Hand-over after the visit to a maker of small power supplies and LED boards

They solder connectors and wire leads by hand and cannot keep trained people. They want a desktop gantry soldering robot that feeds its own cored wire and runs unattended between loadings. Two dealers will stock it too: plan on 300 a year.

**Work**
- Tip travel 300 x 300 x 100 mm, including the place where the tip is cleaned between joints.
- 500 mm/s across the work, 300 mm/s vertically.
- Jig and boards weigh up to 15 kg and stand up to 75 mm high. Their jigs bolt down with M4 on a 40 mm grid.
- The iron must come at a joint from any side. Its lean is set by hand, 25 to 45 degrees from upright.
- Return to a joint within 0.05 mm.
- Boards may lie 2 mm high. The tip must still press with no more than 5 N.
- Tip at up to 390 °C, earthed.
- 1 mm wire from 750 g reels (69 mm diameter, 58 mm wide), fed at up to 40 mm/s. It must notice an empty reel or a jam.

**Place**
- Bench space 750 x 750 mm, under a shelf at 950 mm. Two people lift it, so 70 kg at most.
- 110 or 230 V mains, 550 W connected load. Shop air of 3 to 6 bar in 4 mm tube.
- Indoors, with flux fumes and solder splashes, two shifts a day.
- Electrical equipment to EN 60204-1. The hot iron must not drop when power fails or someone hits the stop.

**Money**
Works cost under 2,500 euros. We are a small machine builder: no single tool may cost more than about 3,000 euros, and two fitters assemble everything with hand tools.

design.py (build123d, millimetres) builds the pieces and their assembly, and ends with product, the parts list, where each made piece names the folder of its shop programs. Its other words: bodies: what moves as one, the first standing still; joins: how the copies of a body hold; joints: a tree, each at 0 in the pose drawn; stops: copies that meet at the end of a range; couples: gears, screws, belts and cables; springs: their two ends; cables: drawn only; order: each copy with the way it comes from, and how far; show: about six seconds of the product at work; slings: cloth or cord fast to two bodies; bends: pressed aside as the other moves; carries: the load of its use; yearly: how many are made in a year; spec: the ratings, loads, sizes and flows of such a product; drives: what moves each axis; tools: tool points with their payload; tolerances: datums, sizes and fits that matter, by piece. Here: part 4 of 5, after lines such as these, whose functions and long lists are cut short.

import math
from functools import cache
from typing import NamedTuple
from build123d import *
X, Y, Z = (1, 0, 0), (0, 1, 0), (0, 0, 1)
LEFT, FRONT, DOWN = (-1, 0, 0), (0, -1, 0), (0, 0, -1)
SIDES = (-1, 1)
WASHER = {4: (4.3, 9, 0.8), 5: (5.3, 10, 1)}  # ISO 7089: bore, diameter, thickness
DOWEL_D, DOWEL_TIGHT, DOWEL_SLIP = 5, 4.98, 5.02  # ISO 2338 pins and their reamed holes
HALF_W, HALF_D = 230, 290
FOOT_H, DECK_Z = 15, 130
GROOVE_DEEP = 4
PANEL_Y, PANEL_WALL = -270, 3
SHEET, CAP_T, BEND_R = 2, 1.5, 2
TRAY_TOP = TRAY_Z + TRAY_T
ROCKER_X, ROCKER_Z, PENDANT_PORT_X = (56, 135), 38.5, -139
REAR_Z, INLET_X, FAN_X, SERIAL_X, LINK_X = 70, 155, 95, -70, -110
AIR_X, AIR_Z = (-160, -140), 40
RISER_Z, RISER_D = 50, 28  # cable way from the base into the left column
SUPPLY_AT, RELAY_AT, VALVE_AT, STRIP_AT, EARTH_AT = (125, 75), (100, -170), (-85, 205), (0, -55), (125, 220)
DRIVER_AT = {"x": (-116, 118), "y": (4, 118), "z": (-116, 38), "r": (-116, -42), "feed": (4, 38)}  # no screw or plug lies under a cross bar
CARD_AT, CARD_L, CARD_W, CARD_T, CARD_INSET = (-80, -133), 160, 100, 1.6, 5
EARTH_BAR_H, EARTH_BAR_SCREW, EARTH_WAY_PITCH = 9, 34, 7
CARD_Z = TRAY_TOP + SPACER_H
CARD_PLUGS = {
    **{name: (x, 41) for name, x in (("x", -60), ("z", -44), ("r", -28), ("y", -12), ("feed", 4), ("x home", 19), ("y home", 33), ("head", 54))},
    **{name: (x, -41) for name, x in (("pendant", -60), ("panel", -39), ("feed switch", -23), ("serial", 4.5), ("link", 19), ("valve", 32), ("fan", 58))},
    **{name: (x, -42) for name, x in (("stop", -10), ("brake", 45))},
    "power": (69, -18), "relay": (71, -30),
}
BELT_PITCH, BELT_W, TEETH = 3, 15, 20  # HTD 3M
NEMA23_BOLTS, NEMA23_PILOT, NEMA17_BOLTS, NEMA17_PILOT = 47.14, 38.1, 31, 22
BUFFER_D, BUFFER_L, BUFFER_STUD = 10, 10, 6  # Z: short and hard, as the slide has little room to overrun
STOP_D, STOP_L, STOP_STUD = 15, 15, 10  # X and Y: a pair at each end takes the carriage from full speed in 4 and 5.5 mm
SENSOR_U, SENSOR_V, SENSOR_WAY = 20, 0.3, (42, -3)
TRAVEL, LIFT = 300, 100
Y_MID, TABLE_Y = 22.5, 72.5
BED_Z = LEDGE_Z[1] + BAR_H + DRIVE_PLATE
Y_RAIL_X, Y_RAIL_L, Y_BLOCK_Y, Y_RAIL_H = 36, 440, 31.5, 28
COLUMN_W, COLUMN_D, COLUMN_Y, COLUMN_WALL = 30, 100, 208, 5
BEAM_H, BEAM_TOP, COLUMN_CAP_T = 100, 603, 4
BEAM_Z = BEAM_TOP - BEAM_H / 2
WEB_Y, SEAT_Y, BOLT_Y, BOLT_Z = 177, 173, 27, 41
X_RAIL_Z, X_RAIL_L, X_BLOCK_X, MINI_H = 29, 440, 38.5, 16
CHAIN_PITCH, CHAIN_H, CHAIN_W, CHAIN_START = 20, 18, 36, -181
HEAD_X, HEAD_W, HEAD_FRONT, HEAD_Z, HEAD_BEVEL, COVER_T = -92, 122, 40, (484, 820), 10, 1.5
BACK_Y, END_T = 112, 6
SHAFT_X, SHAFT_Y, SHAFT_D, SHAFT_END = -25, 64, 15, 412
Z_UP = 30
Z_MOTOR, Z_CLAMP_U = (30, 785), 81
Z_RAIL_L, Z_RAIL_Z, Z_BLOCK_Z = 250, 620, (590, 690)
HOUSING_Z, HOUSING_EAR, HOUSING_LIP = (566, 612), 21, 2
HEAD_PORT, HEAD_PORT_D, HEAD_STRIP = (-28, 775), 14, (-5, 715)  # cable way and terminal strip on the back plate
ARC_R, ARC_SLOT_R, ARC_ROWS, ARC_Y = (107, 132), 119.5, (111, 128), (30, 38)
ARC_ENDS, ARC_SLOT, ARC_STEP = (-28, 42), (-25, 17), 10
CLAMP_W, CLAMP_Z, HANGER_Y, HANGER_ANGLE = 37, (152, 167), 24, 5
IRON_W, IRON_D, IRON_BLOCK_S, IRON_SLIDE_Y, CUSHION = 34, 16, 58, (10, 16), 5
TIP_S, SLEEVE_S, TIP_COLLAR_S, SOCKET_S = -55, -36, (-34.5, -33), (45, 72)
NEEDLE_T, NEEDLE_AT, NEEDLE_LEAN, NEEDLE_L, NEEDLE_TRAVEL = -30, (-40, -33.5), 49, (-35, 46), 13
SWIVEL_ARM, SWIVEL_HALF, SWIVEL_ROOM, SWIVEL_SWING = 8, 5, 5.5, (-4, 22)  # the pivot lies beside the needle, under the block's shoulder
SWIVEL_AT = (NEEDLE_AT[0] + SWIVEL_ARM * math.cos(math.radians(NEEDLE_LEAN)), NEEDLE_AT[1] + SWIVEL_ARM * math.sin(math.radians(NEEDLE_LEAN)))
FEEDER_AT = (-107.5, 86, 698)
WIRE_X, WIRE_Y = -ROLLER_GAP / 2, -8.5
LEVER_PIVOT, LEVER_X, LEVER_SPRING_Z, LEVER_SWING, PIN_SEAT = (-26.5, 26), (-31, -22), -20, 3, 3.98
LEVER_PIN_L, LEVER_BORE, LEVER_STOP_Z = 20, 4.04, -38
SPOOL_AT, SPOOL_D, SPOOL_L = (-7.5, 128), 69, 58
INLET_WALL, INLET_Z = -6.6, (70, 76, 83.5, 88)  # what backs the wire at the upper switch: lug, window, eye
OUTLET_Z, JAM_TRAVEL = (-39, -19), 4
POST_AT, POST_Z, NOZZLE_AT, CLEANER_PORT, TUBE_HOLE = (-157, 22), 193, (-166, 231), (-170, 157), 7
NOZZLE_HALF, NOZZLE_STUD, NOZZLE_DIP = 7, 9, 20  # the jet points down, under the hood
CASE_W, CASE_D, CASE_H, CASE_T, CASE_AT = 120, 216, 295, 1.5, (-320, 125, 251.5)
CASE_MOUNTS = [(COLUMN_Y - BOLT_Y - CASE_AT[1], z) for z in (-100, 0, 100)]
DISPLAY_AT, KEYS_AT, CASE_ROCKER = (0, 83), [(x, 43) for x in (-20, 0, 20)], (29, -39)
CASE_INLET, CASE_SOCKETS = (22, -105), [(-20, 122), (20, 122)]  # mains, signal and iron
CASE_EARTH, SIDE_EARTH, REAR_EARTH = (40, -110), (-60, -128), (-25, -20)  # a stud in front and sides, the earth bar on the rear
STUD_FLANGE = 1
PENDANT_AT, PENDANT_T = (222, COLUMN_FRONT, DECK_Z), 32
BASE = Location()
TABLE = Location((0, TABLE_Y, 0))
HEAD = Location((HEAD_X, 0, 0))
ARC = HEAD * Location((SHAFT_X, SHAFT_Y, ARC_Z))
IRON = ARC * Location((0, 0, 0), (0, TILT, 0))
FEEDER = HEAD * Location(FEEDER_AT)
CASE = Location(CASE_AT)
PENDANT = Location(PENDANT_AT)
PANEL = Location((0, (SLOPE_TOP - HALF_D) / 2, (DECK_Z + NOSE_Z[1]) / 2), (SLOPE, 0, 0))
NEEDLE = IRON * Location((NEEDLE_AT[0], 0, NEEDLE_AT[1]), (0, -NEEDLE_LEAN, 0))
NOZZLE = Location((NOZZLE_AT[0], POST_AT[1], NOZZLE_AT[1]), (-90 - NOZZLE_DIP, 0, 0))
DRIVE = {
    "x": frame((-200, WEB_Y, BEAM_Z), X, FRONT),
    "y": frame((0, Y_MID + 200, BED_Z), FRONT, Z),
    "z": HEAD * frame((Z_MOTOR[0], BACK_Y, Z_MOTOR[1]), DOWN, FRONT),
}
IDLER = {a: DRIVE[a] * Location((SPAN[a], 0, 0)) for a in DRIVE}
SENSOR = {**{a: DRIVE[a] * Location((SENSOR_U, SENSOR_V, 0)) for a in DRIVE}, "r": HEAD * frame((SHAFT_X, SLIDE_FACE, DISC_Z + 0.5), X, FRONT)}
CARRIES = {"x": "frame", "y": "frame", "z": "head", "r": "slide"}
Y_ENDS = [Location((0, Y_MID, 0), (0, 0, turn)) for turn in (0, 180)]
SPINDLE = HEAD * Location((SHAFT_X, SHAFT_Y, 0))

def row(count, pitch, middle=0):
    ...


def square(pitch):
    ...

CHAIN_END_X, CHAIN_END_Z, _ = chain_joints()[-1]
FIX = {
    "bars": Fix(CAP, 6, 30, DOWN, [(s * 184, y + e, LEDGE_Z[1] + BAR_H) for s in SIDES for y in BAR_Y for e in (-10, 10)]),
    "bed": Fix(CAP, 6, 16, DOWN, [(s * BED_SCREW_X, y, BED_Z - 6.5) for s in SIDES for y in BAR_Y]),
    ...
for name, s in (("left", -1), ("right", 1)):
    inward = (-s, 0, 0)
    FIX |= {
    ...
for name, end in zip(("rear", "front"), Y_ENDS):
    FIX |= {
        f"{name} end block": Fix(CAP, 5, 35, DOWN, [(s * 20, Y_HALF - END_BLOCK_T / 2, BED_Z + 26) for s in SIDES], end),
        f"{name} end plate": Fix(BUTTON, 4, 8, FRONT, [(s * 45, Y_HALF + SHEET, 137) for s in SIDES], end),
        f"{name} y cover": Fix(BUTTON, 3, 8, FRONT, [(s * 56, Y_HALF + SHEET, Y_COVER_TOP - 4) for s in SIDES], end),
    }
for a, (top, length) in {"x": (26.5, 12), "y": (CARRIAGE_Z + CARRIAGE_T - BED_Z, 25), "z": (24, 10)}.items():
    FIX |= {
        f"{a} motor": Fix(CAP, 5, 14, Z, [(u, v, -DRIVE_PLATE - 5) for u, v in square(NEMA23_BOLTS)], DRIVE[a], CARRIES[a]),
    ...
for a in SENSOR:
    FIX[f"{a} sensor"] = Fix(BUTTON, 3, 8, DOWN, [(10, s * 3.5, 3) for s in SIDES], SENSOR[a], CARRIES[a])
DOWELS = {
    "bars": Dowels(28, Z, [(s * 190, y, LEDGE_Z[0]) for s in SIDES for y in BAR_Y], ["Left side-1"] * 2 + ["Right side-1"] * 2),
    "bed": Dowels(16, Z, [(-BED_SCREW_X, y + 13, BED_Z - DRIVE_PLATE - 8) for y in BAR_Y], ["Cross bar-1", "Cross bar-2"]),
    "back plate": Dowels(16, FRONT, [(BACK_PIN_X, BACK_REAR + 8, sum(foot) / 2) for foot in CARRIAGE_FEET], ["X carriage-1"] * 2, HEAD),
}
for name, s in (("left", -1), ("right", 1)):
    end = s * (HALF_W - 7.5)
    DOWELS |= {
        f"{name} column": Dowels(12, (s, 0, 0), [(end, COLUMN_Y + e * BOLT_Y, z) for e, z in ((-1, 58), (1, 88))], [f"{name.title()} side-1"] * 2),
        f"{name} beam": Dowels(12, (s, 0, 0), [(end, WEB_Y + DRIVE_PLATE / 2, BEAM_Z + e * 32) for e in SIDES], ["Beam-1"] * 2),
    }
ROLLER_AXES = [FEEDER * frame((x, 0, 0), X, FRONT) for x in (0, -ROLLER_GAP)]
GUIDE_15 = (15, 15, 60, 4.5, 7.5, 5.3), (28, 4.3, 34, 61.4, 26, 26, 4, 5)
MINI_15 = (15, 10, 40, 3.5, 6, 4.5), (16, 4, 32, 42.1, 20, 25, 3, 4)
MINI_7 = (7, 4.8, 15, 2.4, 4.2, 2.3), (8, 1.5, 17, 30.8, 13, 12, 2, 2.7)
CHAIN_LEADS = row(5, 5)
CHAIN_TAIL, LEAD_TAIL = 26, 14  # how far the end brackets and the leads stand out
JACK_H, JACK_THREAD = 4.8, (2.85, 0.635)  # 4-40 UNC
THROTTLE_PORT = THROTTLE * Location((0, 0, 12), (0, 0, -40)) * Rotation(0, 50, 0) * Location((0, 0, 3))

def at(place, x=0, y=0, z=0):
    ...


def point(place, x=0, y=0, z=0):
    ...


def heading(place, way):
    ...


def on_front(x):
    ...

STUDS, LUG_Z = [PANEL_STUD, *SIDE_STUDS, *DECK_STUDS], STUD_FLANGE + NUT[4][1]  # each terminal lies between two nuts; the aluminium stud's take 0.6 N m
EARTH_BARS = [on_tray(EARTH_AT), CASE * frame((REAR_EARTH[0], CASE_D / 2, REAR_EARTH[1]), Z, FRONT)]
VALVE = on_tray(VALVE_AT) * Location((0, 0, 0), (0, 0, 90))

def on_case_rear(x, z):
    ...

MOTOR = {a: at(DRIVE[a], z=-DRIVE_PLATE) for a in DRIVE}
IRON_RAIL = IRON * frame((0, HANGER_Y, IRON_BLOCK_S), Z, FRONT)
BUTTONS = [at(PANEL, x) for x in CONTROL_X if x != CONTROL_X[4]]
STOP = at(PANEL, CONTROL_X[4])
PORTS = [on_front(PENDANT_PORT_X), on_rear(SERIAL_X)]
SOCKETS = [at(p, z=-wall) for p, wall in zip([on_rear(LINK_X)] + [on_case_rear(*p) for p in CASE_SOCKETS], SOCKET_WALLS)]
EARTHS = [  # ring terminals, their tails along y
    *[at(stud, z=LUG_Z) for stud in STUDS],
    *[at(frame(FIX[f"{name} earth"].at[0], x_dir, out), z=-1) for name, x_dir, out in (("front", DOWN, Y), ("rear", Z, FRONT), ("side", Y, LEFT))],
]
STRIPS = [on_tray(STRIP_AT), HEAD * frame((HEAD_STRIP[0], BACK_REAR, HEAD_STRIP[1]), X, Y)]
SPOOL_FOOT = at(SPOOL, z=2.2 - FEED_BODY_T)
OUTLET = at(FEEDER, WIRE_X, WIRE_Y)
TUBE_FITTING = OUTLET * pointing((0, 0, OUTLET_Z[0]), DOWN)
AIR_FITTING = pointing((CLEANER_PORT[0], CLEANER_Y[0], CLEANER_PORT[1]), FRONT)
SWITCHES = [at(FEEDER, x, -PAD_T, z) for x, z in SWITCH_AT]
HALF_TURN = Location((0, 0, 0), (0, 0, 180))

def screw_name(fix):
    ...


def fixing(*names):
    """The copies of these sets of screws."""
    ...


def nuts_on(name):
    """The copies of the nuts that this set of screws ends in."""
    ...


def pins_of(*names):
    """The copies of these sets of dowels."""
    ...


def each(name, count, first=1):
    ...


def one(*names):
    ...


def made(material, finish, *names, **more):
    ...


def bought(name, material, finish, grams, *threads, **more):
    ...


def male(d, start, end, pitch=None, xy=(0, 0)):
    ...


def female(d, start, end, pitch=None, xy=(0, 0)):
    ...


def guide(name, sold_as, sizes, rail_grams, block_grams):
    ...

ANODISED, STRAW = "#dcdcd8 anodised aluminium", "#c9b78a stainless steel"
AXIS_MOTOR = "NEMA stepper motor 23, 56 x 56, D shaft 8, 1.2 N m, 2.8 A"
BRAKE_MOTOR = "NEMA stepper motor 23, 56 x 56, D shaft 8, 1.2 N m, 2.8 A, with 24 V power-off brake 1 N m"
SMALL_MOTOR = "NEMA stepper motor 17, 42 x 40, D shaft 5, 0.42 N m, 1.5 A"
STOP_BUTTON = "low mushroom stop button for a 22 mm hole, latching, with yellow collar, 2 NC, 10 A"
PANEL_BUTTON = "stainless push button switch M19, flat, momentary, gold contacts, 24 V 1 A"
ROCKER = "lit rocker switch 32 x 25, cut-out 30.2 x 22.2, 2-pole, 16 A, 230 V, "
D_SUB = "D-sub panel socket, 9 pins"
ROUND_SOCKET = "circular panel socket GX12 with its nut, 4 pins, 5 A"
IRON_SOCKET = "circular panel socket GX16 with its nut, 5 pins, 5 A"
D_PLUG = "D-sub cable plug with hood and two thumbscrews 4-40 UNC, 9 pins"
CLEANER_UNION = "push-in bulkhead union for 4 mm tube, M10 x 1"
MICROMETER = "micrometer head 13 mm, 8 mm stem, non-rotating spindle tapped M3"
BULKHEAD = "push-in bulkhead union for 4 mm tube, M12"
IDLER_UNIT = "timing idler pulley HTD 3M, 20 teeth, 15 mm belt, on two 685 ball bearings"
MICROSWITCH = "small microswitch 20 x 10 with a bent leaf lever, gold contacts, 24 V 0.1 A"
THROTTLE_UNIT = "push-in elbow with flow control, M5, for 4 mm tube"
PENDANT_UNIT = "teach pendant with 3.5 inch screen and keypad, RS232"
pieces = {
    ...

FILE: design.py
    **made("stainless steel 303", STRAW, "Iron nut", threads=[female(14, -7.5, 3, 1)]),
    **made("stainless steel 303", STRAW, "Tip sleeve"),
    **made("brass C360", "brass", "Feed gear"),
    **made("brass C360", "brass", "Wire guide", threads=[male(5, OUTLET_Z[0] - 5, OUTLET_Z[0])]),
    **made("brass C360", "nickel", "Air nozzle", threads=[male(5, -NOZZLE_STUD, -1.2)]),
    **made("stainless spring steel 301", "stainless steel", "Cushion spring", "Lever spring", "Jam spring"),
    **made("FR4", "green plastic", "Motion card"),
    **guide("Y", "profile rail 15, 440 long, with two standard carriages, 11.4 kN", GUIDE_15, 640, 180),
    **guide("X", "profile rail miniature 15, 440 long, with two standard carriages, 4.61 kN", MINI_15, 466, 59),
    **guide("Z", "profile rail miniature 15, 250 long, with two standard carriages, 4.61 kN", MINI_15, 265, 59),
    **guide("Iron", "profile rail miniature 7, 44 long, with a long carriage, 1.37 kN", MINI_7, 10, 15),
    "Axis motor": bought(AXIS_MOTOR, "laminated steel", "black paint", 520),
    "Axis rotor": bought(AXIS_MOTOR, "steel", "ground steel", 180),
    "Z motor": bought(BRAKE_MOTOR, "laminated steel", "black paint", 520),
    "Z rotor": bought(BRAKE_MOTOR, "steel", "ground steel", 180),
    "Z brake": bought(BRAKE_MOTOR, "steel", "zinc steel", 330),
    "Small motor": bought(SMALL_MOTOR, "laminated steel", "black paint", 225, *[female(3, 0, -4.5, xy=p) for p in square(NEMA17_BOLTS)]),
    "Small rotor": bought(SMALL_MOTOR, "steel", "ground steel", 55),
    "Pulley": bought("timing pulley HTD 3M, 20 teeth, 15 mm belt, bore 8", "aluminium 6061", "aluminium", 13, {"male": False, "d": 4, "pitch": 0.7, "from": [0, 4, -3.2], "to": [0, 8, -3.2]}),
    "Idler wheel": bought(IDLER_UNIT, "aluminium 6061", "aluminium", 10),
    "Idler core": bought(IDLER_UNIT, "bearing steel", "ground steel", 4),
    "Long belt": bought("timing belt HTD 3M, 15 wide, 858 long, 286 teeth", "rubber", "black rubber", 29, flexible=True),
    "Short belt": bought("timing belt HTD 3M, 15 wide, 420 long, 140 teeth", "rubber", "black rubber", 14, flexible=True),
    "Home sensor": bought("slotted photo sensor 5 to 24 V, NPN, 3 mm slot", "pbt", "black plastic", 4),
    "Buffer": bought("polyurethane rubber buffer 10 x 10, 90 Shore A, 180 N/mm, M4 stud 6", "rubber", "black rubber", 3, male(4, -BUFFER_STUD, 0)),
    "Carriage buffer": bought("rubber buffer 15 x 15, 70 Shore A, 90 N/mm, M4 stud 10", "rubber", "black rubber", 6, male(4, -STOP_STUD, 0)),
    **{f"Dowel {DOWEL_D}x{pins.length}": {"bought": f"ISO2338 {DOWEL_D}x{pins.length}"} for pins in DOWELS.values()},
    **{f"Washer M{d}": {"bought": f"ISO7089 M{d}"} for d in WASHER},
    "Tray leg": bought("hexagon spacer M3 x 30 with stud 8", "stainless steel 303", "stainless steel", 6.5, male(3, -8, 0)),
    "Foot": bought("rubber foot 30 x 15, M8 stud", "rubber", "black rubber", 22, male(8, 0, 10)),
    "Case foot": bought("self-adhesive rubber foot 14 x 7", "rubber", "black rubber", 1),
    "Tray spacer": bought("spacer sleeve 4.3 x 8 x 6", "aluminium", "aluminium", 0.6),
    "Nut M4": {"bought": "ISO4032 M4"},
    "Nut M3": {"bought": "ISO4032 M3"},
    "Column grommet": bought("cable grommet for a 28 mm hole in 5 mm", "rubber", "black rubber", 1.7),
    "Beam grommet": bought("cable grommet for an 18 mm hole in 5 mm", "rubber", "black rubber", 1),
    "Cap grommet": bought("oval cable grommet for a slot 17 x 29 in 4 mm", "rubber", "black rubber", 1),
    "Head grommet": bought("cable grommet for a 14 mm hole in 10 mm", "rubber", "black rubber", 1.1),
    "Tube grommet": bought("cable grommet for a 7 mm hole in 2 mm", "rubber", "black rubber", 0.3),
    "Card spacer": bought("spacer sleeve 3.2 x 6 x 6", "pa6", "white plastic", 0.2),
    "Bearing outer ring": {"bought": "BEARING 6001"},
    "Bearing inner ring": {"bought": "BEARING 6001"},
    "Shaft nut": {"bought": "ISO4035 M12x1"},
    "Spool washer": {"bought": "ISO7089 M10"},
    "Spool nut": bought("knurled nut M4, 16 across", "steel", "nickel", 7, female(4, 2, 9.5)),
    "Lever pin": {"bought": f"ISO2338 4x{LEVER_PIN_L}"},
    "Shoulder screw": bought("shoulder screw 5 x 12, M4", "stainless steel 304", "stainless steel", 4, male(4, -8, 0)),
    "Cushion rod": bought("shoulder screw 4 x 30, M3", "stainless steel 304", "stainless steel", 4, male(3, -7, 0)),
    "Clinch nut": {"bought": "CLINCH M3"},
    "Slot nut": bought("slot nut M4 for slot 6", "steel", "zinc steel", 3, female(4, -6, -2)),
    "Coupling": bought("flexible clamp coupling 20 x 25, bores 5 and 8", "aluminium", "aluminium", 17),
    "Drag chain": bought("cable drag chain 18 x 36, 29 links, with end brackets", "PA6", "#3a3c40 plastic", 270),
    "Strain relief": bought("strain relief clip for drag chain 18 x 36, five cables", "pa6", "#3a3c40 plastic", 2),
    "Chain leads": bought("five screened rubber-sheathed cables for drag chains, 4.8 mm: four of 6 x 0.34 mm2, and the iron's of 2 x 0.5, earth 0.5 and a thermocouple pair", "rubber", "black rubber", 110),
    "Lead clip": bought("P-clip for 5 mm cable", "pa6", "white plastic", 0.5),
    "Power supply": bought("switching power supply in a flat case, input 110 to 230 V with range switch, output 24 V, 350 W, 14.6 A", "aluminium", "aluminium", 760, *[female(4, 0, 4, xy=(a * 25, b * 75)) for a in SIDES for b in SIDES]),
    "Stepper driver": bought("microstepping driver 20 to 50 V, 4.2 A, 118 x 75.5 x 34", "aluminium", "black paint", 280),
    "Stop relay": bought("power relay 24 V coil, 30 A, flange mount", "pbt", "black plastic", 90),
    "Air valve": bought("solenoid valve 2/2, 24 V 3 W, 8 bar, push-in ports 4 mm", "aluminium", "aluminium", 130),
    "Terminal strip": bought("terminal strip, 8 ways, 25 A", "pa66", "black plastic", 55),
    "Earth terminal": bought("ring terminal M4 with locking teeth, for one wire", "copper", "tin", 1),
    "Earth bar": bought("earth terminal bar, 8 ways with a screw each, tinned", "brass", "tin", 42),
    "Toothed washer": bought("toothed lock washer DIN 6798 A for M4, 4.3 x 8 x 0.5", "spring steel", "zinc steel", 0.14),
    "Side stud": bought("weld stud ISO 13918 PT M4 x 10, steel 4.8, copper plated", "mild steel", "copper", 1.1, male(4, STUD_FLANGE, 10)),
    "Earth stud": bought("weld stud ISO 13918 PT M4 x 10", "aluminium 5052", "aluminium", 0.4, male(4, STUD_FLANGE, 10)),
    "Fan": bought("axial fan 60 x 60 x 25, 24 V 2 W, 38 m3/h", "pbt", "black plastic", 64),
    "Mains inlet": bought("IEC appliance inlet C14, 10 A, with fuse and filter, screwed", "pa6", "black plastic", 45),
    "Push button": bought(PANEL_BUTTON, "stainless steel 304", "stainless steel", 25, male(19, -16, 0, 1)),
    "Button nut": bought(PANEL_BUTTON, "brass", "nickel", 4, female(19, -PANEL_WALL - 3, -PANEL_WALL, 1)),
    "Stop body": bought(STOP_BUTTON, "pa6", "#f5d010 plastic", 14, male(22, -13, 0, 1.5)),
    "Stop head": bought(STOP_BUTTON, "pa6", "#d8202a plastic", 9),
    "Stop nut": bought(STOP_BUTTON, "pa6", "grey plastic", 4, female(22, -PANEL_WALL - 6, -PANEL_WALL, 1.5)),
    "Stop contacts": bought(STOP_BUTTON, "pa6", "grey plastic", 28),
    "Feed switch": bought(ROCKER + "green", "pa66", "black plastic", 12),
    "Feed rocker": bought(ROCKER + "green", "pc", "#14a850 plastic", 4),
    "Mains switch": bought(ROCKER + "red", "pa66", "black plastic", 12),
    "Mains rocker": bought(ROCKER + "red", "pc", "#c8141e plastic", 4),
    "Heater switch": bought(ROCKER + "red, for 2 mm panels", "pa66", "dark grey plastic", 12),
    "Heater rocker": bought(ROCKER + "red, for 2 mm panels", "pc", "#c8141e plastic", 4),
    "Serial socket": bought(D_SUB, "steel", "nickel", 5),
    "Socket insert": bought(D_SUB, "pbt", "#1e78d2 plastic", 2),
    "Jack post": bought("D-sub jack post, M3 stud, tapped 4-40 UNC", "brass", "nickel", 0.9, male(3, -5, 0), female(JACK_THREAD[0], JACK_H - 4, JACK_H, JACK_THREAD[1])),
    "Serial plug": bought(D_PLUG, "abs", "#f08214 plastic", 12),
    "Plug screw": bought(D_PLUG, "steel", "#f08214 plastic", 2, male(JACK_THREAD[0], 2.5, 7, JACK_THREAD[1])),
    "Round socket": bought(ROUND_SOCKET, "zinc", "nickel", 6.3, male(12, 0, 9.5, 1)),
    "Socket nut": bought(ROUND_SOCKET, "brass", "nickel", 1, female(12, 0, 2, 1)),
    "Round plug": bought("circular cable plug GX12, 4 contacts, 5 A", "zinc", "nickel", 12.7, female(12, 5.2, 9.5, 1)),
    "Iron socket": bought(IRON_SOCKET, "zinc", "nickel", 11, male(16, 0, 9.5, 1)),
    "Iron socket nut": bought(IRON_SOCKET, "brass", "nickel", 1.9, female(16, 0, 2, 1)),
    "Iron plug": bought("circular cable plug GX16, 5 contacts, 5 A", "zinc", "nickel", 20, female(16, 5.2, 9.5, 1)),
    "Air bulkhead": bought(BULKHEAD, "brass", "nickel", 14, male(12, -14, 0, 1)),
    "Bulkhead nut": bought(BULKHEAD, "brass", "nickel", 1.9, female(12, -4, 0, 1)),
    "Heater": bought("plug-in induction heater for soldering tips, 200 W, coil bore 5.6, with sprung thermocouple and earthed tube, 5 pins", "stainless steel", "stainless steel", 14),
    "Heater socket": bought("keyed socket for the plug-in heater, 8.4 x 27, 5 spring contacts, 5 A", "ceramic", "white plastic", 3),
    "Tip": bought("soldering tip for induction irons, 1.6 point, 5.5 shank, copper clad in 300 um of iron, chromed, with a tinned point", "copper", "#4a4a4c chrome", 9.5),
    "Cord grip": bought("cord grip M10 for 5 mm cable", "brass", "nickel", 4, male(10, 110, 116)),
    "Micrometer": bought(MICROMETER, "steel", "chrome", 32),
    "Micrometer spindle": bought(MICROMETER, "steel", "ground steel", 6, female(3, 23, 31)),
    "Needle": bought("solder feed needle for 1 mm wire, 5 mm shank, with nut for 4 mm tube", "stainless steel", "stainless steel", 9),
    "Microswitch": bought(MICROSWITCH, "pbt", "black plastic", 1.6),
    "Switch lever": bought(MICROSWITCH, "stainless steel 301", "stainless steel", 0.15, flexible=True),
    "Tube fitting": bought("push-in fitting M5 female, for 4 mm tube", "brass", "brass", 6, female(5, 0, 5.5)),
    "Tube collet": bought("push-in fitting M5 female, for 4 mm tube", "pom", "#1e50e0 plastic", 0.3),
    "Air fitting": bought(CLEANER_UNION, "brass", "brass", 14, male(10, -14, 0, 1)),
    "Air collet": bought(CLEANER_UNION, "pom", "#1e50e0 plastic", 0.3),
    "Air fitting nut": bought(CLEANER_UNION, "brass", "brass", 1.7, female(10, -SHEET - 3, -SHEET, 1)),
    "Throttle": bought(THROTTLE_UNIT, "pbt", "black plastic", 6, male(5, -4, 0)),
    "Throttle collet": bought(THROTTLE_UNIT, "pom", "#1e78e6 plastic", 0.3),
    "Throttle knob": bought(THROTTLE_UNIT, "brass", "nickel", 3),
    "Spool": bought("reel of cored solder wire 1 mm, 750 g", "ps", "#14b43c plastic", 35),
    "Solder": bought("reel of cored solder wire 1 mm, 750 g", "tin alloy", "tin", 750),
    "Heater generator": bought("induction soldering generator module 110 to 230 V, 200 W, with temperature control, thermal fuse, isolated 24 V enable input and alarm contact", "aluminium", "aluminium", 1500,
                               *[{"male": False, "d": 4, "pitch": 0.7, "from": [CASE_T - CASE_W / 2, -y, z], "to": [CASE_T - CASE_W / 2 + 6, -y, z]} for y, z in CASE_MOUNTS]),
    "Display": bought("LCD module 128 x 64, 5 V, with adhesive frame", "glass", "#cdd6bc plastic", 35),
    "Key": bought("snap-in push button 14 mm, momentary, 1 A", "pa66", "#f5e614 plastic", 3),
    "Pendant": bought(PENDANT_UNIT, "abs", "#38393c plastic", 420),
    "Pendant handle": bought(PENDANT_UNIT, "abs", "#f08214 plastic", 10),
    "Pendant screen": bought(PENDANT_UNIT, "glass", "#141816 plastic", 30),
    "Pendant keys": bought(PENDANT_UNIT, "silicone", "#d2dce6 plastic", 20),
    **{screw_name(fix): {"bought": fix.size, "finish": "stainless steel"} for fix in FIX.values()},
}

AXES = {"x": (1, "Axis motor-1", "Axis rotor-1", "Long belt-1"), "y": (2, "Axis motor-2", "Axis rotor-2", "Long belt-2"), "z": (3, "Z motor-1", "Z rotor-1", "Short belt-1")}


def gripper(a):
    return [f"{name}-{AXES[a][0]}" for name in ("Belt clamp", "Belt grip", "Home flag")]


bodies = {
    "frame": one("Left side"),
    "table": one("Y carriage", "Table") + each("Y block", 4) + gripper("y"),
    "head": each("X block", 4) + gripper("x") + each("Buffer", 2) + pins_of("back plate") + each("Microswitch", 2) + each("Switch lever", 2) + one(
        "X carriage", "Chain bracket", "Back plate", "Head floor", "Head roof", "Head cover", "Lead clip", "Z rail", "Z motor", "Z brake", "Idler core-3", "Idler slide-3", "Short belt", "Home sensor-3", "Terminal strip-2", "Head grommet", "Strain relief-2",
        "Feeder bracket", "Feeder body", "Small motor-2", "Lever pin", "Lever spring", "Sensor strip", "Washer M4-1", "Washer M5-1", "Outlet block", "Jam spring", "Spindle", "Spool washer", "Spool nut"),
    "slide": each("Z block", 2) + gripper("z") + each("Bearing outer ring", 2) + one("Z slide", "Bearing housing", "Outer sleeve", "Motor angle", "Small motor-1", "Home sensor-4"),
    "shaft": each("Bearing inner ring", 2) + one("R shaft", "Bearing sleeve", "Shaft spacer", "Home disc", "Shaft nut", "Coupling", "Small rotor-1", "Shaft clamp", "Hanger", "Nut bar"),
    "arc": one("Arc", "Iron plate", "Iron rail", "Cushion spring"),
    "iron": each("Iron clamp", 2) + one("Iron block", "Iron slide", "Iron ring", "Iron body", "Heater socket", "Heater", "Tip", "Tip sleeve", "Iron nut", "Cord grip", "Cushion rod", "Micrometer holder", "Micrometer"),
    "needle": one("Micrometer spindle", "Arm bracket", "Needle arm", "Needle block"),
    "swivel": one("Needle swivel", "Needle"),
    "feed roller": one("Small rotor-2", "Drive roller", "Feed gear-1"),
    "lever": one("Feed lever", "Shoulder screw"),
    "pinch roller": one("Pinch roller", "Feed gear-2"),
    "outlet": one("Wire guide", "Tube fitting", "Tube collet"),
    "spool": one("Spool", "Solder"),
    **{f"{a} pulley": [f"Pulley-{k}", shaft] for a, (k, _, shaft, _) in AXES.items()},
    **{f"{a} idler": [f"Idler wheel-{k}"] for a, (k, *_) in AXES.items()},
}
for name, fix in FIX.items():
    bodies[fix.body] += fixing(name) + nuts_on(name)


def joint(name, kind, on, moves, place, way, span=None, **more):
    return {"name": name, "type": kind, "on": on, "moves": moves, "at": point(place), "axis": heading(place, way), **({"range": list(span)} if span else {}), **more}


X_RANGE = (-TRAVEL / 2 - HEAD_X, TRAVEL / 2 - HEAD_X)
Y_RANGE = (Y_MID - TRAVEL / 2 - TABLE_Y, Y_MID + TRAVEL / 2 - TABLE_Y)
Z_RANGE = (Z_UP - LIFT, Z_UP)
DEGREES_PER_MM = 360 / (TEETH * BELT_PITCH)

# Homing: Z goes up first, then R turns to its vane's edge at 0, then X and Y run to their flags; in that pose the iron clears the heater controller at every tilt.
# The two ends of R's range look alike to the sensor, so there the card goes by the side that it last stored.
# Within 40 mm of X's left end the card keeps the iron from turning toward the controller, as it keeps it out of table and cleaner.
joints = [
    joint("y", "slide", "frame", "table", at(TABLE, Y_RAIL_X, 0, BED_Z + 10), Y, Y_RANGE),
    joint("x", "slide", "frame", "head", at(HEAD, 0, SEAT_Y - 6, BEAM_Z + X_RAIL_Z), X, X_RANGE),
    joint("z", "slide", "head", "slide", at(HEAD, SHAFT_X, BACK_Y - 6, sum(Z_BLOCK_Z) / 2), Z, Z_RANGE, after={"x": -HEAD_X, "y": Y_RANGE[0]}),  # clear of cleaner and table
    joint("r", "hinge", "slide", "shaft", at(SPINDLE, z=sum(HOUSING_Z) / 2), Z, (-180, 180)),
    joint("tilt", "hinge", "shaft", "arc", at(ARC, y=sum(ARC_Y) / 2), Y, (HANGER_ANGLE - ARC_SLOT[1], -HANGER_ANGLE - ARC_SLOT[0]), holds_by=["Nut bar-1", "Arc-1"]),
    joint("cushion", "slide", "arc", "iron", at(IRON_RAIL, z=3), X, (0, CUSHION)),
    joint("needle", "slide", "iron", "needle", at(IRON, NEEDLE_T, 0, 50), Z, (-NEEDLE_TRAVEL / 2, NEEDLE_TRAVEL / 2), holds_by=["Micrometer spindle-1", "Micrometer-1"]),
    joint("aim", "hinge", "needle", "swivel", at(IRON, SWIVEL_AT[0], 0, SWIVEL_AT[1]), FRONT, SWIVEL_SWING, holds_by=["Needle swivel-1", "Needle block-1"]),
    joint("feed", "hinge", "head", "feed roller", ROLLER_AXES[0], Z),
    joint("release", "hinge", "head", "lever", at(FEEDER, LEVER_PIVOT[0], 9, LEVER_PIVOT[1]), Y, (0, LEVER_SWING)),
    joint("pinch", "hinge", "lever", "pinch roller", at(ROLLER_AXES[1], z=6), Z),
    joint("jam", "slide", "head", "outlet", at(OUTLET, z=sum(OUTLET_Z) / 2), DOWN, (0, JAM_TRAVEL)),
    joint("spool", "hinge", "head", "spool", at(SPOOL_FOOT, z=SPOOL_L / 2), Z),
    *[joint(f"{a} pulley", "hinge", CARRIES[a], f"{a} pulley", DRIVE[a], Z) for a in AXES],
    *[joint(f"{a} idler", "hinge", CARRIES[a], f"{a} idler", at(IDLER[a], z=6), Z) for a in AXES],
]


def put(copies, way=None, travel=40, place=BASE):
    copies = one(copies) if isinstance(copies, str) and copies[0] != "@" else [copies] if isinstance(copies, str) else copies
    return [{"put": copies, **({"from": heading(place, way), "travel": travel} if way else {})}]


def screw_in(*names):
    steps = []
    for name, fix in ((n, FIX[n]) for n in names):
        steps += put(fixing(name), tuple(-c for c in fix.way), fix.length + 2, fix.frame)
        if fix.grip:
            steps += put(nuts_on(name), fix.way, fix.length - fix.grip + 1, fix.frame)
    return steps


def pin(*names):
    return [step for name in names for step in put(pins_of(name), DOWELS[name].way, DOWELS[name].length + 2, DOWELS[name].frame)]


def group(name, *steps):
    return [{"group": name, "steps": [step for part in steps for step in part]}]


def belt_drive(a):
    """Motor, idler, sensor and belt on their plate; the clamp is screwed up on the belt."""
    k, motor, shaft, belt = AXES[a]
    return [
        *group(f"{a} motor", put([motor, shaft] + one("Z brake") * (a == "z")), put(f"Pulley-{k}", Z, 30, DRIVE[a]), screw_in(f"{a} pulley")),
        *put(f"@{a} motor", DOWN, 40, DRIVE[a]), *screw_in(f"{a} motor"),
        *put(f"Idler slide-{k}", DOWN, 20, DRIVE[a]), *screw_in(f"{a} tensioner", f"{a} jack"),
        *put([f"Idler wheel-{k}", f"Idler core-{k}"], Z, 20, DRIVE[a]), *screw_in(f"{a} idler"),
        *put(f"Home sensor-{k}", Z, 20, DRIVE[a]), *screw_in(f"{a} sensor"),
        {"put": [belt], "in_place": "wound"},
        *group(f"{a} grip", put(f"Belt grip-{k}"), put(f"Home flag-{k}", FRONT, 10, DRIVE[a]), screw_in(f"{a} flag")),
        *put(f"@{a} grip", Z, 25, DRIVE[a]), *put(f"Belt clamp-{k}", Z, 25, DRIVE[a]), *screw_in(f"{a} grip"),
    ]


def rails(name, count, way, screws_of, along, travel):
    """The rails are screwed down, then their blocks slide on from the ends."""
    blocks = each(f"{name} block", 2 * count)
    return put(each(f"{name} rail", count), way) + screw_in(screws_of) + put(blocks[::2], tuple(-c for c in along), travel) + put(blocks[1::2], along, travel)


def both(what):
    return f"left {what}", f"right {what}"


STUD_NUTS = each("Nut M4", 2 * len(STUDS), sum(len(fix.at) for fix in FIX.values() if fix.grip and fix.d == 4) + 1)


def earthed(k, stud):
    """A stud is welded on and takes a nut, a terminal and a second nut."""
    return [step for copy in (stud, STUD_NUTS[2 * k], f"Earth terminal-{k + 1}", STUD_NUTS[2 * k + 1]) for step in put(copy, Z, 15, STUDS[k])]


def clinched(k):
    """A side of the controller's case with its earth stud, and its six nuts pressed in."""
    place = CASE if k == 1 else CASE * HALF_TURN
    return put(f"Case side-{k}") + earthed(k, f"Side stud-{k}") + put(each("Clinch nut", 3, 6 * k - 5), Y, 5, place) + put(each("Clinch nut", 3, 6 * k - 2), FRONT, 5, place)


def decked(k):
    """A deck with its earth stud is lowered beside the bed and pushed outward into its groove."""
    return [*group(f"deck {k}", put(f"Deck-{k}"), earthed(2 + k, f"Side stud-{2 + k}")), {"put": [f"@deck {k}"], "path": [heading(Y_ENDS[k - 1], (-GROOVE_DEEP - 0.2, 0, 0)), [0, 0, 60]]}]


# The base is wired from above while it is open: the Y stage follows the electrics, and the decks follow the head's leads.
# For service the decks lift out, and the Y stage comes off its pins with four screws.
order = [
    *put("Left side"), *put("Cross bar-1", X, 60), *put("Cross bar-2", X, 60), *put("Right side", X, 60), *pin("bars"), *screw_in("bars"), *put("Earth terminal-8", LEFT, 10), *screw_in("side earth"),
    *group("front", put("Front profile"), put("Earth terminal-6", Y, 60), screw_in("front earth"), put(each("Push button", 5), Z, 35, PANEL), put(each("Button nut", 5), DOWN, 28, PANEL),
           put(one("Stop body", "Stop head"), Z, 20, PANEL), put("Stop nut", DOWN, 14, PANEL), put("Stop contacts", DOWN, 10, PANEL),
           put(one("Feed switch", "Feed rocker"), FRONT), put(one("Mains switch", "Mains rocker"), FRONT), put(one("Serial socket", "Socket insert"), FRONT), put(each("Jack post", 2), FRONT, 7)),
    *put("@front", FRONT, 60), *put("Front cap-1", LEFT, 10), *put("Front cap-2", X, 10), *screw_in(*both("nose"), *both("front cap")),
    *group("rear", put("Rear profile"), put("Earth terminal-7", FRONT, 10), screw_in("rear earth"), put("Mains inlet-1", Y), screw_in("inlet"), put("Fan", FRONT), screw_in("fan"), put(one("Serial socket-2", "Socket insert-2"), Y), put(each("Jack post", 2, 3), Y, 7),
           put("Round socket-1", FRONT), put("Socket nut-1", Y, 15), put(each("Air bulkhead", 2), Y), put(each("Bulkhead nut", 2), FRONT, 15)),
    *put(each("Slot nut", 2), Y, 230),
    *put("@rear", Y, 60), *put("Rear cap-1", LEFT, 10), *put("Rear cap-2", X, 10), *screw_in(*both("tail"), *both("rear cap")),
    *group("electrics", put("Tray"), put("Power supply", Z), screw_in("supply"), put(each("Stepper driver", 5) + one("Stop relay", "Air valve", "Terminal strip", "Earth bar") + each("Card spacer", 4), Z),
           put(each("Toothed washer", 2), Z, 5), screw_in("drivers", "gear", "earth"), put("Motion card", Z), screw_in("card"), put(each("Tray spacer", 6), DOWN), put("Bottom plate", DOWN), screw_in("tray")),
    *put("@electrics", DOWN, 70), *screw_in("bottom"), *put(each("Foot", 4), DOWN, 15),
    *group("y drive", put("Y bed"), belt_drive("y"), rails("Y", 2, Z, "y rails", Y, 280), put(each("Y end block", 2), Z), screw_in("rear end block", "front end block"),
           put(each("Carriage buffer", 2), FRONT, 11), put(each("Carriage buffer", 2, 3), Y, 11)),
    *pin("bed"), *put("@y drive", Z, 100), *screw_in("bed"),
    *group("beam", put("Beam"), belt_drive("x"), rails("X", 2, FRONT, "x rails", X, 300), put("X carriage", FRONT), screw_in("x blocks", "x clamp"), put("Beam lid", Y), screw_in("beam lid"), pin(*both("beam"), "back plate")),
    *group("left column", put("Left column"), put(one("Column grommet", "Beam grommet"), X, 10), put("Left column cap", Z), screw_in("left column cap"), put("Cap grommet", Z, 10)),
    *group("right column", put("Right column"), put("Right column cap", Z), screw_in("right column cap")),
    *pin(*both("column")), *put("@left column", LEFT), *screw_in("left column"), *put("@beam", X, 40), *put("@right column", X), *screw_in("right column", *both("beam")),
    *put(each("Fascia spacer", 2), FRONT), *put(each("Carriage buffer", 2, 5), X, 11), *put(each("Carriage buffer", 2, 7), LEFT, 11), *put("Fascia", X, 530), *screw_in("fascia"),
    *group("z drive", put("Back plate"), put("Head grommet", Y, 15), belt_drive("z"), rails("Z", 1, FRONT, "z rail", Z, 125), put(one("Chain bracket", "Terminal strip-2"), Y), screw_in("chain bracket", "head strip")),
    *put("@z drive", FRONT, 130), *screw_in("back plate"),
    *put("Z slide", FRONT), *screw_in("z blocks", "z clamp"), *put("Home sensor-4", FRONT), *screw_in("r sensor"),
    *group("spindle", put("Bearing housing"), put(one("Bearing outer ring-1", "Bearing inner ring-1"), Z, 50), put(one("Bearing sleeve", "Outer sleeve"), Z, 45), put(one("Bearing outer ring-2", "Bearing inner ring-2"), Z, 15),
           screw_in("bearing"), put("R shaft", DOWN, 90), put("Shaft spacer", Z), put("Home disc", Z), put("Shaft nut", Z), put("Coupling", Z)),
    *put("@spindle", FRONT, 60), *screw_in("housing"),
    *group("r motor", put("Motor angle"), put(one("Small motor-1", "Small rotor-1"), Z), screw_in("r motor")),
    *put("@r motor", Z, 35), *screw_in("angle"),
    *group("floor", put("Head floor"), put("Buffer-1", Z, 10)), *put("@floor", DOWN, 110), *screw_in("head floor"),
    *group("roof", put("Head roof"), put("Buffer-2", DOWN, 10)), *put("@roof", Z), *screw_in("head roof"),
    {"put": ["Drag chain-1"], "from": Y, "travel": 60}, {"put": each("Strain relief", 2), "path": [[-16, 0, 0], [0, 0, 20]]}, *screw_in("chain foot", "chain head"), {"put": ["Chain leads-1"], "in_place": "threaded"},
    *put("Head cover", FRONT, 90), *put("Lead clip", X, 10), *screw_in("cover left", "cover right", "lead clip"),
    *decked(1), *decked(2), *put("Y carriage", Z), *screw_in("y blocks", "y clamp"),
    *put("Y cover", Z), *put(each("Y end plate", 2), Z), *screw_in("rear end plate", "rear y cover", "front end plate", "front y cover"),
    *put("Table", Z), *put(fixing("table"), Z, 40),
    *group("outlet", put("Outlet block"), put("Jam spring", Z, 20), put("Wire guide", Z), put(one("Tube fitting", "Tube collet"), DOWN, 10)),
    *group("drive roller", put("Drive roller"), put("Feed gear-1", Y, 10)),
    *group("pinch roller", put("Pinch roller"), put("Feed gear-2", Y, 10)),
    *group("rollers", put("@drive roller"), put("@pinch roller", LEFT, 10)),
    *group("feeder", put("Feeder body"), put("Lever pin", Y, 22), put("Feed lever", Y, 25), [{"put": ["Lever spring-1"], "from": Y, "travel": 10}], put(one("Small motor-2", "Small rotor-2"), Y, 30), screw_in("feed motor"),
           put("@outlet", FRONT), screw_in("outlet"), put("Feeder bracket", Y, 45), screw_in("feed body"), put("@rollers", FRONT, 20), screw_in("roller"), put("Shoulder screw", FRONT, 22),
           put("Sensor strip", FRONT), put(["Washer M4-1", "Washer M5-1"], FRONT, 10), screw_in("strip", "wire post"), put(one("Microswitch-1", "Switch lever-1"), FRONT), put(one("Microswitch-2", "Switch lever-2"), FRONT), screw_in("switches"), put("Spindle", FRONT), screw_in("spindle")),
    *put("@feeder", LEFT), *screw_in("feeder"), *put("Spool washer", FRONT, 80), *put(one("Spool", "Solder"), FRONT, 80), *put("Spool nut", FRONT, 15),
    *group("pencil", put("Iron body"), put("Heater socket", DOWN, 85, IRON), screw_in("socket"), put("Cord grip", Z, 10, IRON)),
    *group("needle arm", put("Needle arm"), put("Needle block", DOWN, 15, IRON), screw_in("needle arm"), put("Needle swivel", FRONT, 15), screw_in("swivel"), put("Needle", Z, 45, NEEDLE), screw_in("needle"), put("Arm bracket", Z, 15, IRON)),
    *group("iron slide", put("Iron slide"), put("Iron ring", DOWN, 10, IRON), screw_in("ring"), put("Micrometer holder", FRONT, 10), screw_in("holder")),
    *group("iron", put("Iron plate"), put("Iron rail", FRONT), screw_in("iron rail"), put("Iron block", DOWN, 45, IRON), put("@iron slide", FRONT), screw_in("iron block"), put("Cushion spring", FRONT, 10), put("Cushion rod", Z, 40, IRON),
           put("Arc", Y), screw_in("iron plate"), put("Iron clamp-1", FRONT, 12), put("@pencil", Z, 130, IRON), put("Iron clamp-2", FRONT, 15), screw_in("iron clamp"),
           put("Heater", DOWN, 65, IRON), put("Tip", DOWN, 35, IRON), put("Tip sleeve", DOWN, 50, IRON), put("Iron nut", DOWN, 60, IRON),
           put(one("Micrometer", "Micrometer spindle"), Z, 35, IRON), screw_in("micrometer"), put("@needle arm", DOWN, 10, IRON),
           put("Hanger", FRONT), put("Nut bar", Y), screw_in("arc"), put("Shaft clamp", FRONT), screw_in("hanger")),
    *put("@iron", DOWN, 45), *screw_in("shaft clamp"),
    *group("nozzle", put("Nozzle block"), put("Air nozzle", Z, 15, NOZZLE), put(one("Throttle", "Throttle collet", "Throttle knob"), DOWN, 10, NOZZLE)),
    *group("cleaner", put("Cleaner trough"), put("Cleaner side-1", LEFT), put("Cleaner side-2", X), screw_in("cleaner"), put("Cleaner plate", DOWN), put(each("Tray leg", 4), Z, 10), put(one("Air fitting", "Air collet"), FRONT, 20), put("Air fitting nut", Y, 15),
           put("Post foot", FRONT), screw_in("post foot"), put("Tube grommet", Y, 6), put("Nozzle post", Z, 15), put("@nozzle", Z, 15), screw_in("post", "nozzle"), put("Dross tray", Z, 70)),
    {"put": ["@cleaner"], "path": [[0, 0, 1], [0, -200, 0]]}, *screw_in("cleaner plate"),
    *group("case side", clinched(1)), *put("@case side", LEFT), *screw_in("case"),
    *group("generator", clinched(2), put("Heater generator", X, 80), screw_in("generator")), *put("@generator", LEFT, 80),
    *group("case front", put("Case front"), earthed(0, "Earth stud-1"), put("Display", Y), put(each("Key", 3), FRONT), put(one("Heater switch", "Heater rocker"), FRONT)), *put("@case front", FRONT), *screw_in("case front"),
    *group("case rear", put("Case rear"), put("Earth bar-2", FRONT, 10), put(each("Toothed washer", 2, 3), Y, 5), screw_in("case earth"), put("Mains inlet-2", Y), screw_in("case inlet"),
           put(["Round socket-2", "Iron socket-1"], FRONT), put(["Socket nut-2", "Iron socket nut-1"], Y, 15)), *put("@case rear", Y), *screw_in("case rear"),
    *put(each("Case foot", 4), DOWN, 10), *put(each("Round plug", 2) + one("Iron plug"), Y, 15), *put(one("Serial plug") + each("Plug screw", 2), Y, 15),
    *put([name + "-1" for name in pieces if name.startswith("Pendant")], Z, 20),
]

MOTOR_LEAD, SIGNAL_LEAD, SENSOR_LEAD = (5, "black rubber"), (4, "grey plastic"), (2.5, "black plastic")
MAINS_LEAD, EARTH_LEAD, AIR_TUBE = (6, "black rubber"), (2.5, "#78b41e plastic"), (4, "#e6ecf0 plastic")


def lead(kind, *corners, body="frame", bend=3.2):
    """A cable through rounded corners; a body's name among them carries those that follow."""
    (d, finish), points, carriers = kind, [], []
    for corner in corners:
        if isinstance(corner, str):
            body = corner
        else:
            points.append(Vector(*corner))
            carriers.append(body)
    legs = [b - a for a, b in zip(points, points[1:])]
    ways = [leg.normalized() for leg in legs]
    through = [(carriers[0], points[0], ways[0])]
    for k in range(1, len(legs)):
        room = min(legs[k - 1].length * (0.49 if k > 1 else 0.98), legs[k].length * (0.49 if k < len(legs) - 1 else 0.98))
        cut = min(max(bend * d * math.tan(math.radians(ways[k - 1].get_angle(ways[k])) / 2), bend * d / 2), room)
        through += [(carriers[k], points[k] - ways[k - 1] * cut, ways[k - 1]), (carriers[k], points[k] + ways[k] * cut, ways[k])]
    through.append((carriers[-1], points[-1], ways[-1]))
    return {"d": d, "finish": finish, "through": [[on, [round(c, 2) for c in p], [round(c, 4) for c in way]] for on, p, way in through]}


def up(terminal, level):
    """Out of a terminal on the tray, up to the level that its lead runs at."""
    return [terminal, (*terminal[:2], level)]


def down(terminal, level):
    return up(terminal, level)[::-1]


def plug(name):
    return CARD_AT[0] + CARD_PLUGS[name][0], CARD_AT[1] + CARD_PLUGS[name][1], CARD_Z + CARD_T + 7


def driver(name, way):
    return DRIVER_AT[name][0] + row(12, 7.6)[way], DRIVER_AT[name][1] - 31, TRAY_TOP + 17


def supply(way):
    return SUPPLY_AT[0] + row(9, 9.5)[way], SUPPLY_AT[1] - 98.5, TRAY_TOP + 18


def relay(way):
    return RELAY_AT[0] + row(3, 15)[way], RELAY_AT[1], TRAY_TOP + 34


def strip(k, way, out=0):
    return point(STRIPS[k], row(8, 9.5)[way], 0, 11 + out)

def tail(k, out=0):
    return point(EARTHS[k], 0, 14 + out, 2)


def earth(bar, way, out=0):
    """A way of an earth bar; out counts across the bar."""
    return point(EARTH_BARS[bar], row(8, EARTH_WAY_PITCH)[way], out, EARTH_BAR_H / 2)


def earth_wire(bar, way, out, *corners):
    return lead(EARTH_LEAD, earth(bar, way), earth(bar, way, out), *corners)


def case_wire(way, x, *corners):
    """From the controller's earth bar along the rear panel, and then forward."""
    return earth_wire(1, way, REAR_EARTH[0] - x, *corners)


def sensor(a, under):
    """From a home sensor through its plate."""
    u, v = SENSOR_WAY
    return [point(DRIVE[a], SENSOR_U + 14, v, 1.5), point(DRIVE[a], u, v, 1.5), point(DRIVE[a], u, v, -under)]


def riser(y, z, x):
    """Along the left wall of the base and into the column."""
    lane = -200 + (y - COLUMN_Y) * 0.9
    return [(lane, 150, z), (lane, y, z), (x, y, z)]


def into_chain(k):
    y, z = COLUMN_Y + CHAIN_LEADS[k], BEAM_TOP + CHAIN_H / 2
    return [*riser(COLUMN_Y + row(4, 6)[k], RISER_Z - 3, -250), (-250, COLUMN_Y + row(4, 5.2)[k], z + 4), (-215, y, z), (CHAIN_START - LEAD_TAIL, y, z)]


def out_of_chain(k, x):
    return ["head", (CHAIN_END_X - LEAD_TAIL, COLUMN_Y + CHAIN_LEADS[k], CHAIN_END_Z), (x, COLUMN_Y + CHAIN_LEADS[k], CHAIN_END_Z)]


LOW, MIDDLE, HIGH = 64, 70, 76  # levels of the wiring, between the drivers and the cross bars
PORT_X, WIRE_AT = HEAD_X + HEAD_PORT[0], point(OUTLET)[:2]
WIRE_WAY = [(-24, 102), (INLET_WALL + 0.7, 92), (INLET_WALL + 0.6, INLET_Z[0] - 2), (WIRE_X, 54)]  # spool, eye, lug, post
FEED_TUBE = [(-206, 600), (-177, 497), (-160, 420), (-167, 365), (-195, 320), (-232, 312), (-259, 345), (-255, 388), (-226, 407), (-197, 385)]

# Mains, 110 to 230 V, 5 to 2.4 A in all by the ratings, and more with losses: fused inlet - red switch - supply, whose range switch is set for the buyer's mains; the heater controller has its own inlet and switch.
# Earth: each wire has a way of its own on a bar. The base's bar joins inlet, tray, supply, front, rear, side and both decks; the controller's joins inlet, panels, generator and the iron's socket.
# 24 V 14.6 A from the supply: through the stop relay and the terminal strip to five drivers (X, Y, Z 2.8 A; R, feed 1.5 A), and straight to the card.
# The card makes 5 V for step signals and pendant and 3.3 V for its processor, and switches brake (0.3 A), valve (0.13 A) and fan (0.1 A). Its fourteen inputs are 24 V, through optocouplers.
# The stop button's first contact feeds the brake, the relay's coil and, over the link, the generator's enable, whatever the processor does. A Zener diode lets the brake close
# before the relay, whose coil runs on through a plain diode, drops the drivers. Its second contact is an input, like five buttons and the green feed switch. The brake's pair joins the Z motor's cable at that driver.
# X and Y motors and home sensors have leads of their own. The chain's screened leads carry Z motor with brake, R motor, feed motor, head signals and the iron.
# Head signals: Z and R home sensors, wire-out and jam switches, joined on the strip behind the head. The link has four cores: enable, temperature alarm and their returns.
# The iron's lead has five: the coil's pair (48 V, 4.2 A), the thermocouple's pair, and the earth that goes by the heater's socket and tube to the tip. Its loop behind the head gives R a whole turn at any height.
# The pendant works on either nine-pin socket. Air of 3 to 6 bar goes through the valve and PTFE tubes, under the dross tray, to the throttle and nozzle.
cables = [
    lead(MAINS_LEAD, (INLET_X, 258, REAR_Z), (INLET_X, 215, REAR_Z), (168, 160, REAR_Z), (168, -150, REAR_Z), (145, -205, ROCKER_Z), point(on_front(ROCKER_X[1]), 10, 0, -26)),
    lead(MAINS_LEAD, point(on_front(ROCKER_X[1]), 0, 0, -26), (ROCKER_X[1], -205, ROCKER_Z), (supply(7)[0], -120, REAR_Z), *down(supply(7), REAR_Z)),
    earth_wire(0, 7, 20, (INLET_X - 6, 240, 60), (INLET_X - 6, 258, 60)),
    earth_wire(0, 5, 42, tail(6, 16), tail(6)),
    earth_wire(0, 6, -22, (160, 198, 36), tail(7, 20), tail(7)),
    earth_wire(0, 4, -28, (160, 190, 46), (198, 186, 49), (198, -215, 55), (160, -250, 78.5), tail(5, 21), tail(5)),
    earth_wire(0, 3, -24, (earth(0, 3)[0], 196, LOW), (supply(6)[0], -5, LOW), *down(supply(6), LOW)),
    earth_wire(0, 2, -24, (earth(0, 2)[0], 196, MIDDLE), (100, 110, MIDDLE), (85, -20, 90), (160, -20, 100), (160, 70, 110), tail(3, 25), tail(3)),
    earth_wire(0, 1, -24, (earth(0, 1)[0], 196, 73), (60, 182, 73), (-75, 110, 73), (-85, 60, 90), (-160, 70, 100), (-160, -25, 110), tail(4, 25), tail(4)),
    lead(MOTOR_LEAD, *up(supply(1), HIGH), *down(relay(1), HIGH)),
    lead(MOTOR_LEAD, *up(relay(0), HIGH), *down(strip(0, 7), HIGH)),
    lead(SIGNAL_LEAD, *up(supply(0), LOW), *down(plug("power"), LOW)),
    *[lead(SIGNAL_LEAD, *up(strip(0, k), MIDDLE), *down(driver(name, 7), MIDDLE)) for k, name in enumerate(("r", "z", "x", "y", "feed"))],
    *[lead(SIGNAL_LEAD, *up(plug(name), LOW), *down(driver(name, 2), LOW)) for name in DRIVER_AT],
    *[lead(SENSOR_LEAD, point(button, z=-30), point(button, z=-55 - 4 * k), (plug("panel")[0], -225 + 3 * k, 70 - 3 * k), *down(plug("panel"), 56)[1:]) for k, button in enumerate(BUTTONS)],
    lead(SENSOR_LEAD, point(STOP, 7, 0, -44), point(STOP, 7, 0, -76), (plug("stop")[0] + 30, -220, 53), *down(plug("stop"), 53)),
    lead(SENSOR_LEAD, *up(plug("relay"), 72), (60, -200, 72), *down(relay(2), 72)),
    lead(SENSOR_LEAD, point(STOP, -7, 0, -44), point(STOP, -7, 0, -72), (plug("stop")[0] + 30, -225, 56), *down(plug("stop"), 56)),
    lead(SENSOR_LEAD, point(on_front(ROCKER_X[0]), 0, 5, -26), (ROCKER_X[0], -230, ROCKER_Z + 5), (plug("feed switch")[0] + 30, -230, 51), *down(plug("feed switch"), 51)),
    lead(SIGNAL_LEAD, point(PORTS[0], z=-8), (PENDANT_PORT_X, -245, ROCKER_Z), (PENDANT_PORT_X, -228, 58), *down(plug("pendant"), 58)),
    lead(SIGNAL_LEAD, point(PORTS[1], z=-8), (SERIAL_X, 200, HIGH), *down(plug("serial"), HIGH)),
    lead(SIGNAL_LEAD, point(SOCKETS[0], z=-10), (LINK_X, 230, HIGH), (-64, 190, HIGH), *down(plug("link"), HIGH)),
    lead(SENSOR_LEAD, *up(point(VALVE, 0, -30, 26), HIGH), *down(plug("valve"), HIGH)),
    lead(SENSOR_LEAD, (FAN_X - 30, 270, REAR_Z), (42, 270, REAR_Z), (42, 180, HIGH), *down(plug("fan"), HIGH)),
    lead(SENSOR_LEAD, *up(plug("brake"), MIDDLE), *down(driver("z", 11), MIDDLE)),
    lead(MOTOR_LEAD, *up(driver("y", 10), MIDDLE), (50, 185, LOW), (50, 222, 52), point(MOTOR["y"], 0, 28.2, -47)),
    lead(SENSOR_LEAD, *sensor("y", BED_Z - HIGH), *down(plug("y home"), HIGH)),
    lead(MOTOR_LEAD, *up(driver("x", 10), MIDDLE), (-190, 100, MIDDLE - 3), *riser(COLUMN_Y - 3, RISER_Z + 4, -243), (-243, COLUMN_Y - 3, BEAM_Z - 32), (-140, COLUMN_Y - 3, BEAM_Z - 37), (-140, COLUMN_Y - 3, BEAM_Z), point(MOTOR["x"], 28.2, 0, -18)),
    lead(SENSOR_LEAD, *sensor("x", 36), (-158, COLUMN_Y + 4, BEAM_Z - 34), (-243, COLUMN_Y + 4, BEAM_Z - 34), *riser(COLUMN_Y + 4, RISER_Z + 4, -243)[::-1], (-196, -90, LOW + 2), *down(plug("x home"), LOW + 2)),
    *[lead(MOTOR_LEAD, *up(start, LOW + 2), (-208 + 5.4 * k, start[1] + 12, LOW + 2), (-208 + 5.4 * k, 110, RISER_Z - 3), *into_chain(k)[1:]) for k, start in enumerate((driver("z", 10), driver("r", 10), driver("feed", 10), plug("head")))],
    lead(MOTOR_LEAD, *out_of_chain(0, -112), (-112, 165, Z_MOTOR[1]), point(MOTOR["z"], 0, -28.2, -43)),
    lead(MOTOR_LEAD, *out_of_chain(1, -126), (PORT_X - 2, 150, HEAD_PORT[1]), (PORT_X - 2, 60, HEAD_PORT[1]), (-44, 60, HEAD_PORT[1]), (-44, 60, 600), "slide", (-78, 60, 600), (-78, 60, 695), (HEAD_X + SHAFT_X + 21, 60, 695)),
    lead(MOTOR_LEAD, *out_of_chain(2, -150), (-180, 150, 610), (-214, 122, 632), (-214, 122, FEEDER_AT[2] - 21), bend=5),
    lead(MOTOR_LEAD, *out_of_chain(3, -140), strip(1, 1, 45), strip(1, 1)),
    lead(SENSOR_LEAD, *sensor("z", 36), strip(1, 7, 15), strip(1, 7), body="head"),
    lead(SENSOR_LEAD, strip(1, 3), strip(1, 3, 14), (PORT_X + 3, 147, HEAD_PORT[1]), (PORT_X + 3, 72, HEAD_PORT[1]), (-44, 72, HEAD_PORT[1]), (-44, 72, 560), "slide", (-80, 72, 560), (-80, 72, 620.5), (-88, 86.5, 620.5), point(SENSOR["r"], 14, 0, 1.5), body="head"),
    lead(SENSOR_LEAD, point(SWITCHES[0], 8, -3.2, 0.8), point(SWITCHES[0], 22, -3.2, 0), (-161, 88, 748), (-161, 148, 748), strip(1, 0, 15), strip(1, 0), body="head"),
    lead(SENSOR_LEAD, point(SWITCHES[1], 8, -3.2, 0.8), point(SWITCHES[1], 22, -3.2, 0), (-166, 88, 653), (-166, 152, 653), strip(1, 2, 19), strip(1, 2), body="head"),
    lead(MOTOR_LEAD, point(SOCKETS[2], z=35), point(SOCKETS[2], z=55), (-245, 288, 373.5), (-245, 266, 520), (-222, 266, 570), (-222, 266, 612), (-222, COLUMN_Y + CHAIN_LEADS[4], 612), (CHAIN_START - LEAD_TAIL, COLUMN_Y + CHAIN_LEADS[4], 612)),
    lead(MOTOR_LEAD, *out_of_chain(4, -120), (-120, 200, 738), (-22, 150, 738), (-12, 110, 690), (-27, 106, 640), (-27, 106, 470), (-27, 225, 482), (-27, 225, 444), (-27, 130, 450), "iron", point(IRON, z=150), point(IRON, z=SOCKET_S[1]), bend=4),
    lead(SIGNAL_LEAD, point(SOCKETS[1], z=35), point(SOCKETS[1], z=56), (-340, 290, 125), (-240, 342, 110), (LINK_X, 342, REAR_Z), point(SOCKETS[0], z=35), bend=5),
    lead((5, "#f08214 plastic"), point(PENDANT, 0, 0, 10), (PENDANT_AT[0], 310, DECK_Z + 10), (PENDANT_AT[0], 330, 100), (SERIAL_X, 352, REAR_Z), point(PORTS[1], z=42)),
    lead(MAINS_LEAD, point(on_case_rear(*CASE_INLET), z=-32), point(CASE, 34, 30, CASE_INLET[1]), point(CASE, 34, -40, CASE_ROCKER[1]), point(CASE, 34, -84, CASE_ROCKER[1])),
    case_wire(0, 30, point(CASE, 30, 55, -50), point(CASE, 30, 55, -111), point(on_case_rear(*CASE_INLET), -8, -6, -32)),
    case_wire(1, 42, point(CASE, 46, -70, -70), tail(0, 20), tail(0)),
    case_wire(2, 42, point(CASE, 52, 60, -40), point(CASE, 52, 30, -128), tail(1, 22), tail(1)),
    case_wire(3, 24, point(CASE, 24, 40, -40), point(CASE, 24, 20, -128), tail(2, 50), tail(2)),
    case_wire(5, -8, point(CASE, -8, 70, REAR_EARTH[1] + 1.5 * EARTH_WAY_PITCH)),
    case_wire(7, 4, point(CASE, 4, 82, 90), point(CASE, 17, 82, 120), point(SOCKETS[2], 3, -2, -10)),
    lead(SIGNAL_LEAD, point(CASE, 24, -84, CASE_ROCKER[1] + 10), point(CASE, 27, -35, CASE_ROCKER[1] + 10), point(CASE, 11.5, -35, CASE_ROCKER[1] + 10)),
    *[lead(SIGNAL_LEAD, point(socket, z=-10), point(CASE, x, 62, z + 2), point(CASE, x - 12, 62, 110)) for socket, (x, z) in zip(SOCKETS[1:], CASE_SOCKETS)],
    *[lead(SENSOR_LEAD, point(CASE, x, -98, z), point(CASE, x, -92, z)) for x, z in (DISPLAY_AT, *KEYS_AT[:2])],
    lead(SENSOR_LEAD, point(CASE, KEYS_AT[2][0], -98, KEYS_AT[2][1]), point(CASE, KEYS_AT[2][0], -86, KEYS_AT[2][1]), point(CASE, 11.5, -86, KEYS_AT[2][1])),
    *[lead(AIR_TUBE, (x, HALF_D - 5, AIR_Z), (x, VALVE_AT[1] + port, AIR_Z), point(VALVE, port, 13, 14), bend=6) for x, port in zip(AIR_X, (-10, 10))],
    lead(AIR_TUBE, (AIR_X[0], HALF_D + 2, AIR_Z), (AIR_X[0], 318, AIR_Z), (CLEANER_PORT[0], 318, 135), (CLEANER_PORT[0], 230, 135), (CLEANER_PORT[0], 180, CLEANER_PORT[1]), point(AIR_FITTING, z=-6)),
    lead(AIR_TUBE, point(AIR_FITTING, z=4), point(AIR_FITTING, z=34), (-172, -8, 205), (-150, -4, 219), (-118, -4, 196), (-112, -24, 206), point(THROTTLE_PORT, z=34), point(THROTTLE_PORT, z=4), bend=5),
    lead((1, "tin"), *[point(FEEDER, x, WIRE_Y, z) for x, z in WIRE_WAY], point(TUBE_FITTING, z=5), body="head", bend=6),
    lead(AIR_TUBE, "outlet", point(TUBE_FITTING, z=5.5), "head", (*WIRE_AT, 625), *[(x, WIRE_AT[1] + 2, z) for x, z in FEED_TUBE[:2]], "slide", *[(x, 110 - 5 * k, z) for k, (x, z) in enumerate(FEED_TUBE[2:])], "swivel", point(NEEDLE, z=NEEDLE_L[1] + 22), point(NEEDLE, z=NEEDLE_L[1] - 7), bend=12),
    lead((1, "tin"), point(NEEDLE, z=NEEDLE_L[0] + 3), point(NEEDLE, z=NEEDLE_L[0] - 5.5), body="swivel"),
]

product = {
    "name": "Desktop gantry soldering robot",
    "yearly": 300,
    "pieces": pieces,
    "bodies": bodies,
    "joins": [
        *[[ring_name, "Bearing housing-1", "press"] for ring_name in each("Bearing outer ring", 2)],
        *[[copy, f"Case side-{1 + k // 6}", "press"] for k, copy in enumerate(each("Clinch nut", 12))],
        *[[copy, host, "press"] for name, pins in DOWELS.items() for copy, host in zip(pins_of(name), pins.hosts)],
        ["Coupling-1", "R shaft-1", "clamp"], ["Coupling-1", "Small rotor-1", "clamp"], ["Shaft clamp-1", "R shaft-1", "clamp"],
        ["Feed gear-1", "Drive roller-1", "press"], ["Feed gear-2", "Pinch roller-1", "press"], ["Lever pin-1", "Feeder body-1", "press"],
        ["Cleaner side-1", "Cleaner trough-1", "weld"], ["Cleaner side-2", "Cleaner trough-1", "weld"],
        ["Earth stud-1", "Case front-1", "weld"], *[[stud, sheet, "weld"] for stud, sheet in zip(each("Side stud", 4), each("Case side", 2) + each("Deck", 2))],
        *[["Dross tray-1", leg, "rests"] for leg in each("Tray leg", 4)],
        ["Feed switch-1", "Front profile-1", "snap"], ["Mains switch-1", "Front profile-1", "snap"], ["Heater switch-1", "Case front-1", "snap"],
        *[[key, "Case front-1", "snap"] for key in each("Key", 3)],
        ["Display-1", "Case front-1", "glue"],
        *[[f"Case foot-{k + 1}", f"Case side-{2 - k // 2}", "glue"] for k in range(4)],
        *[["Chain leads-1", clip, "clamp"] for clip in each("Strain relief", 2)],
        ["Pendant-1", "Right side-1", "rests"],
    ],
    "joints": joints,
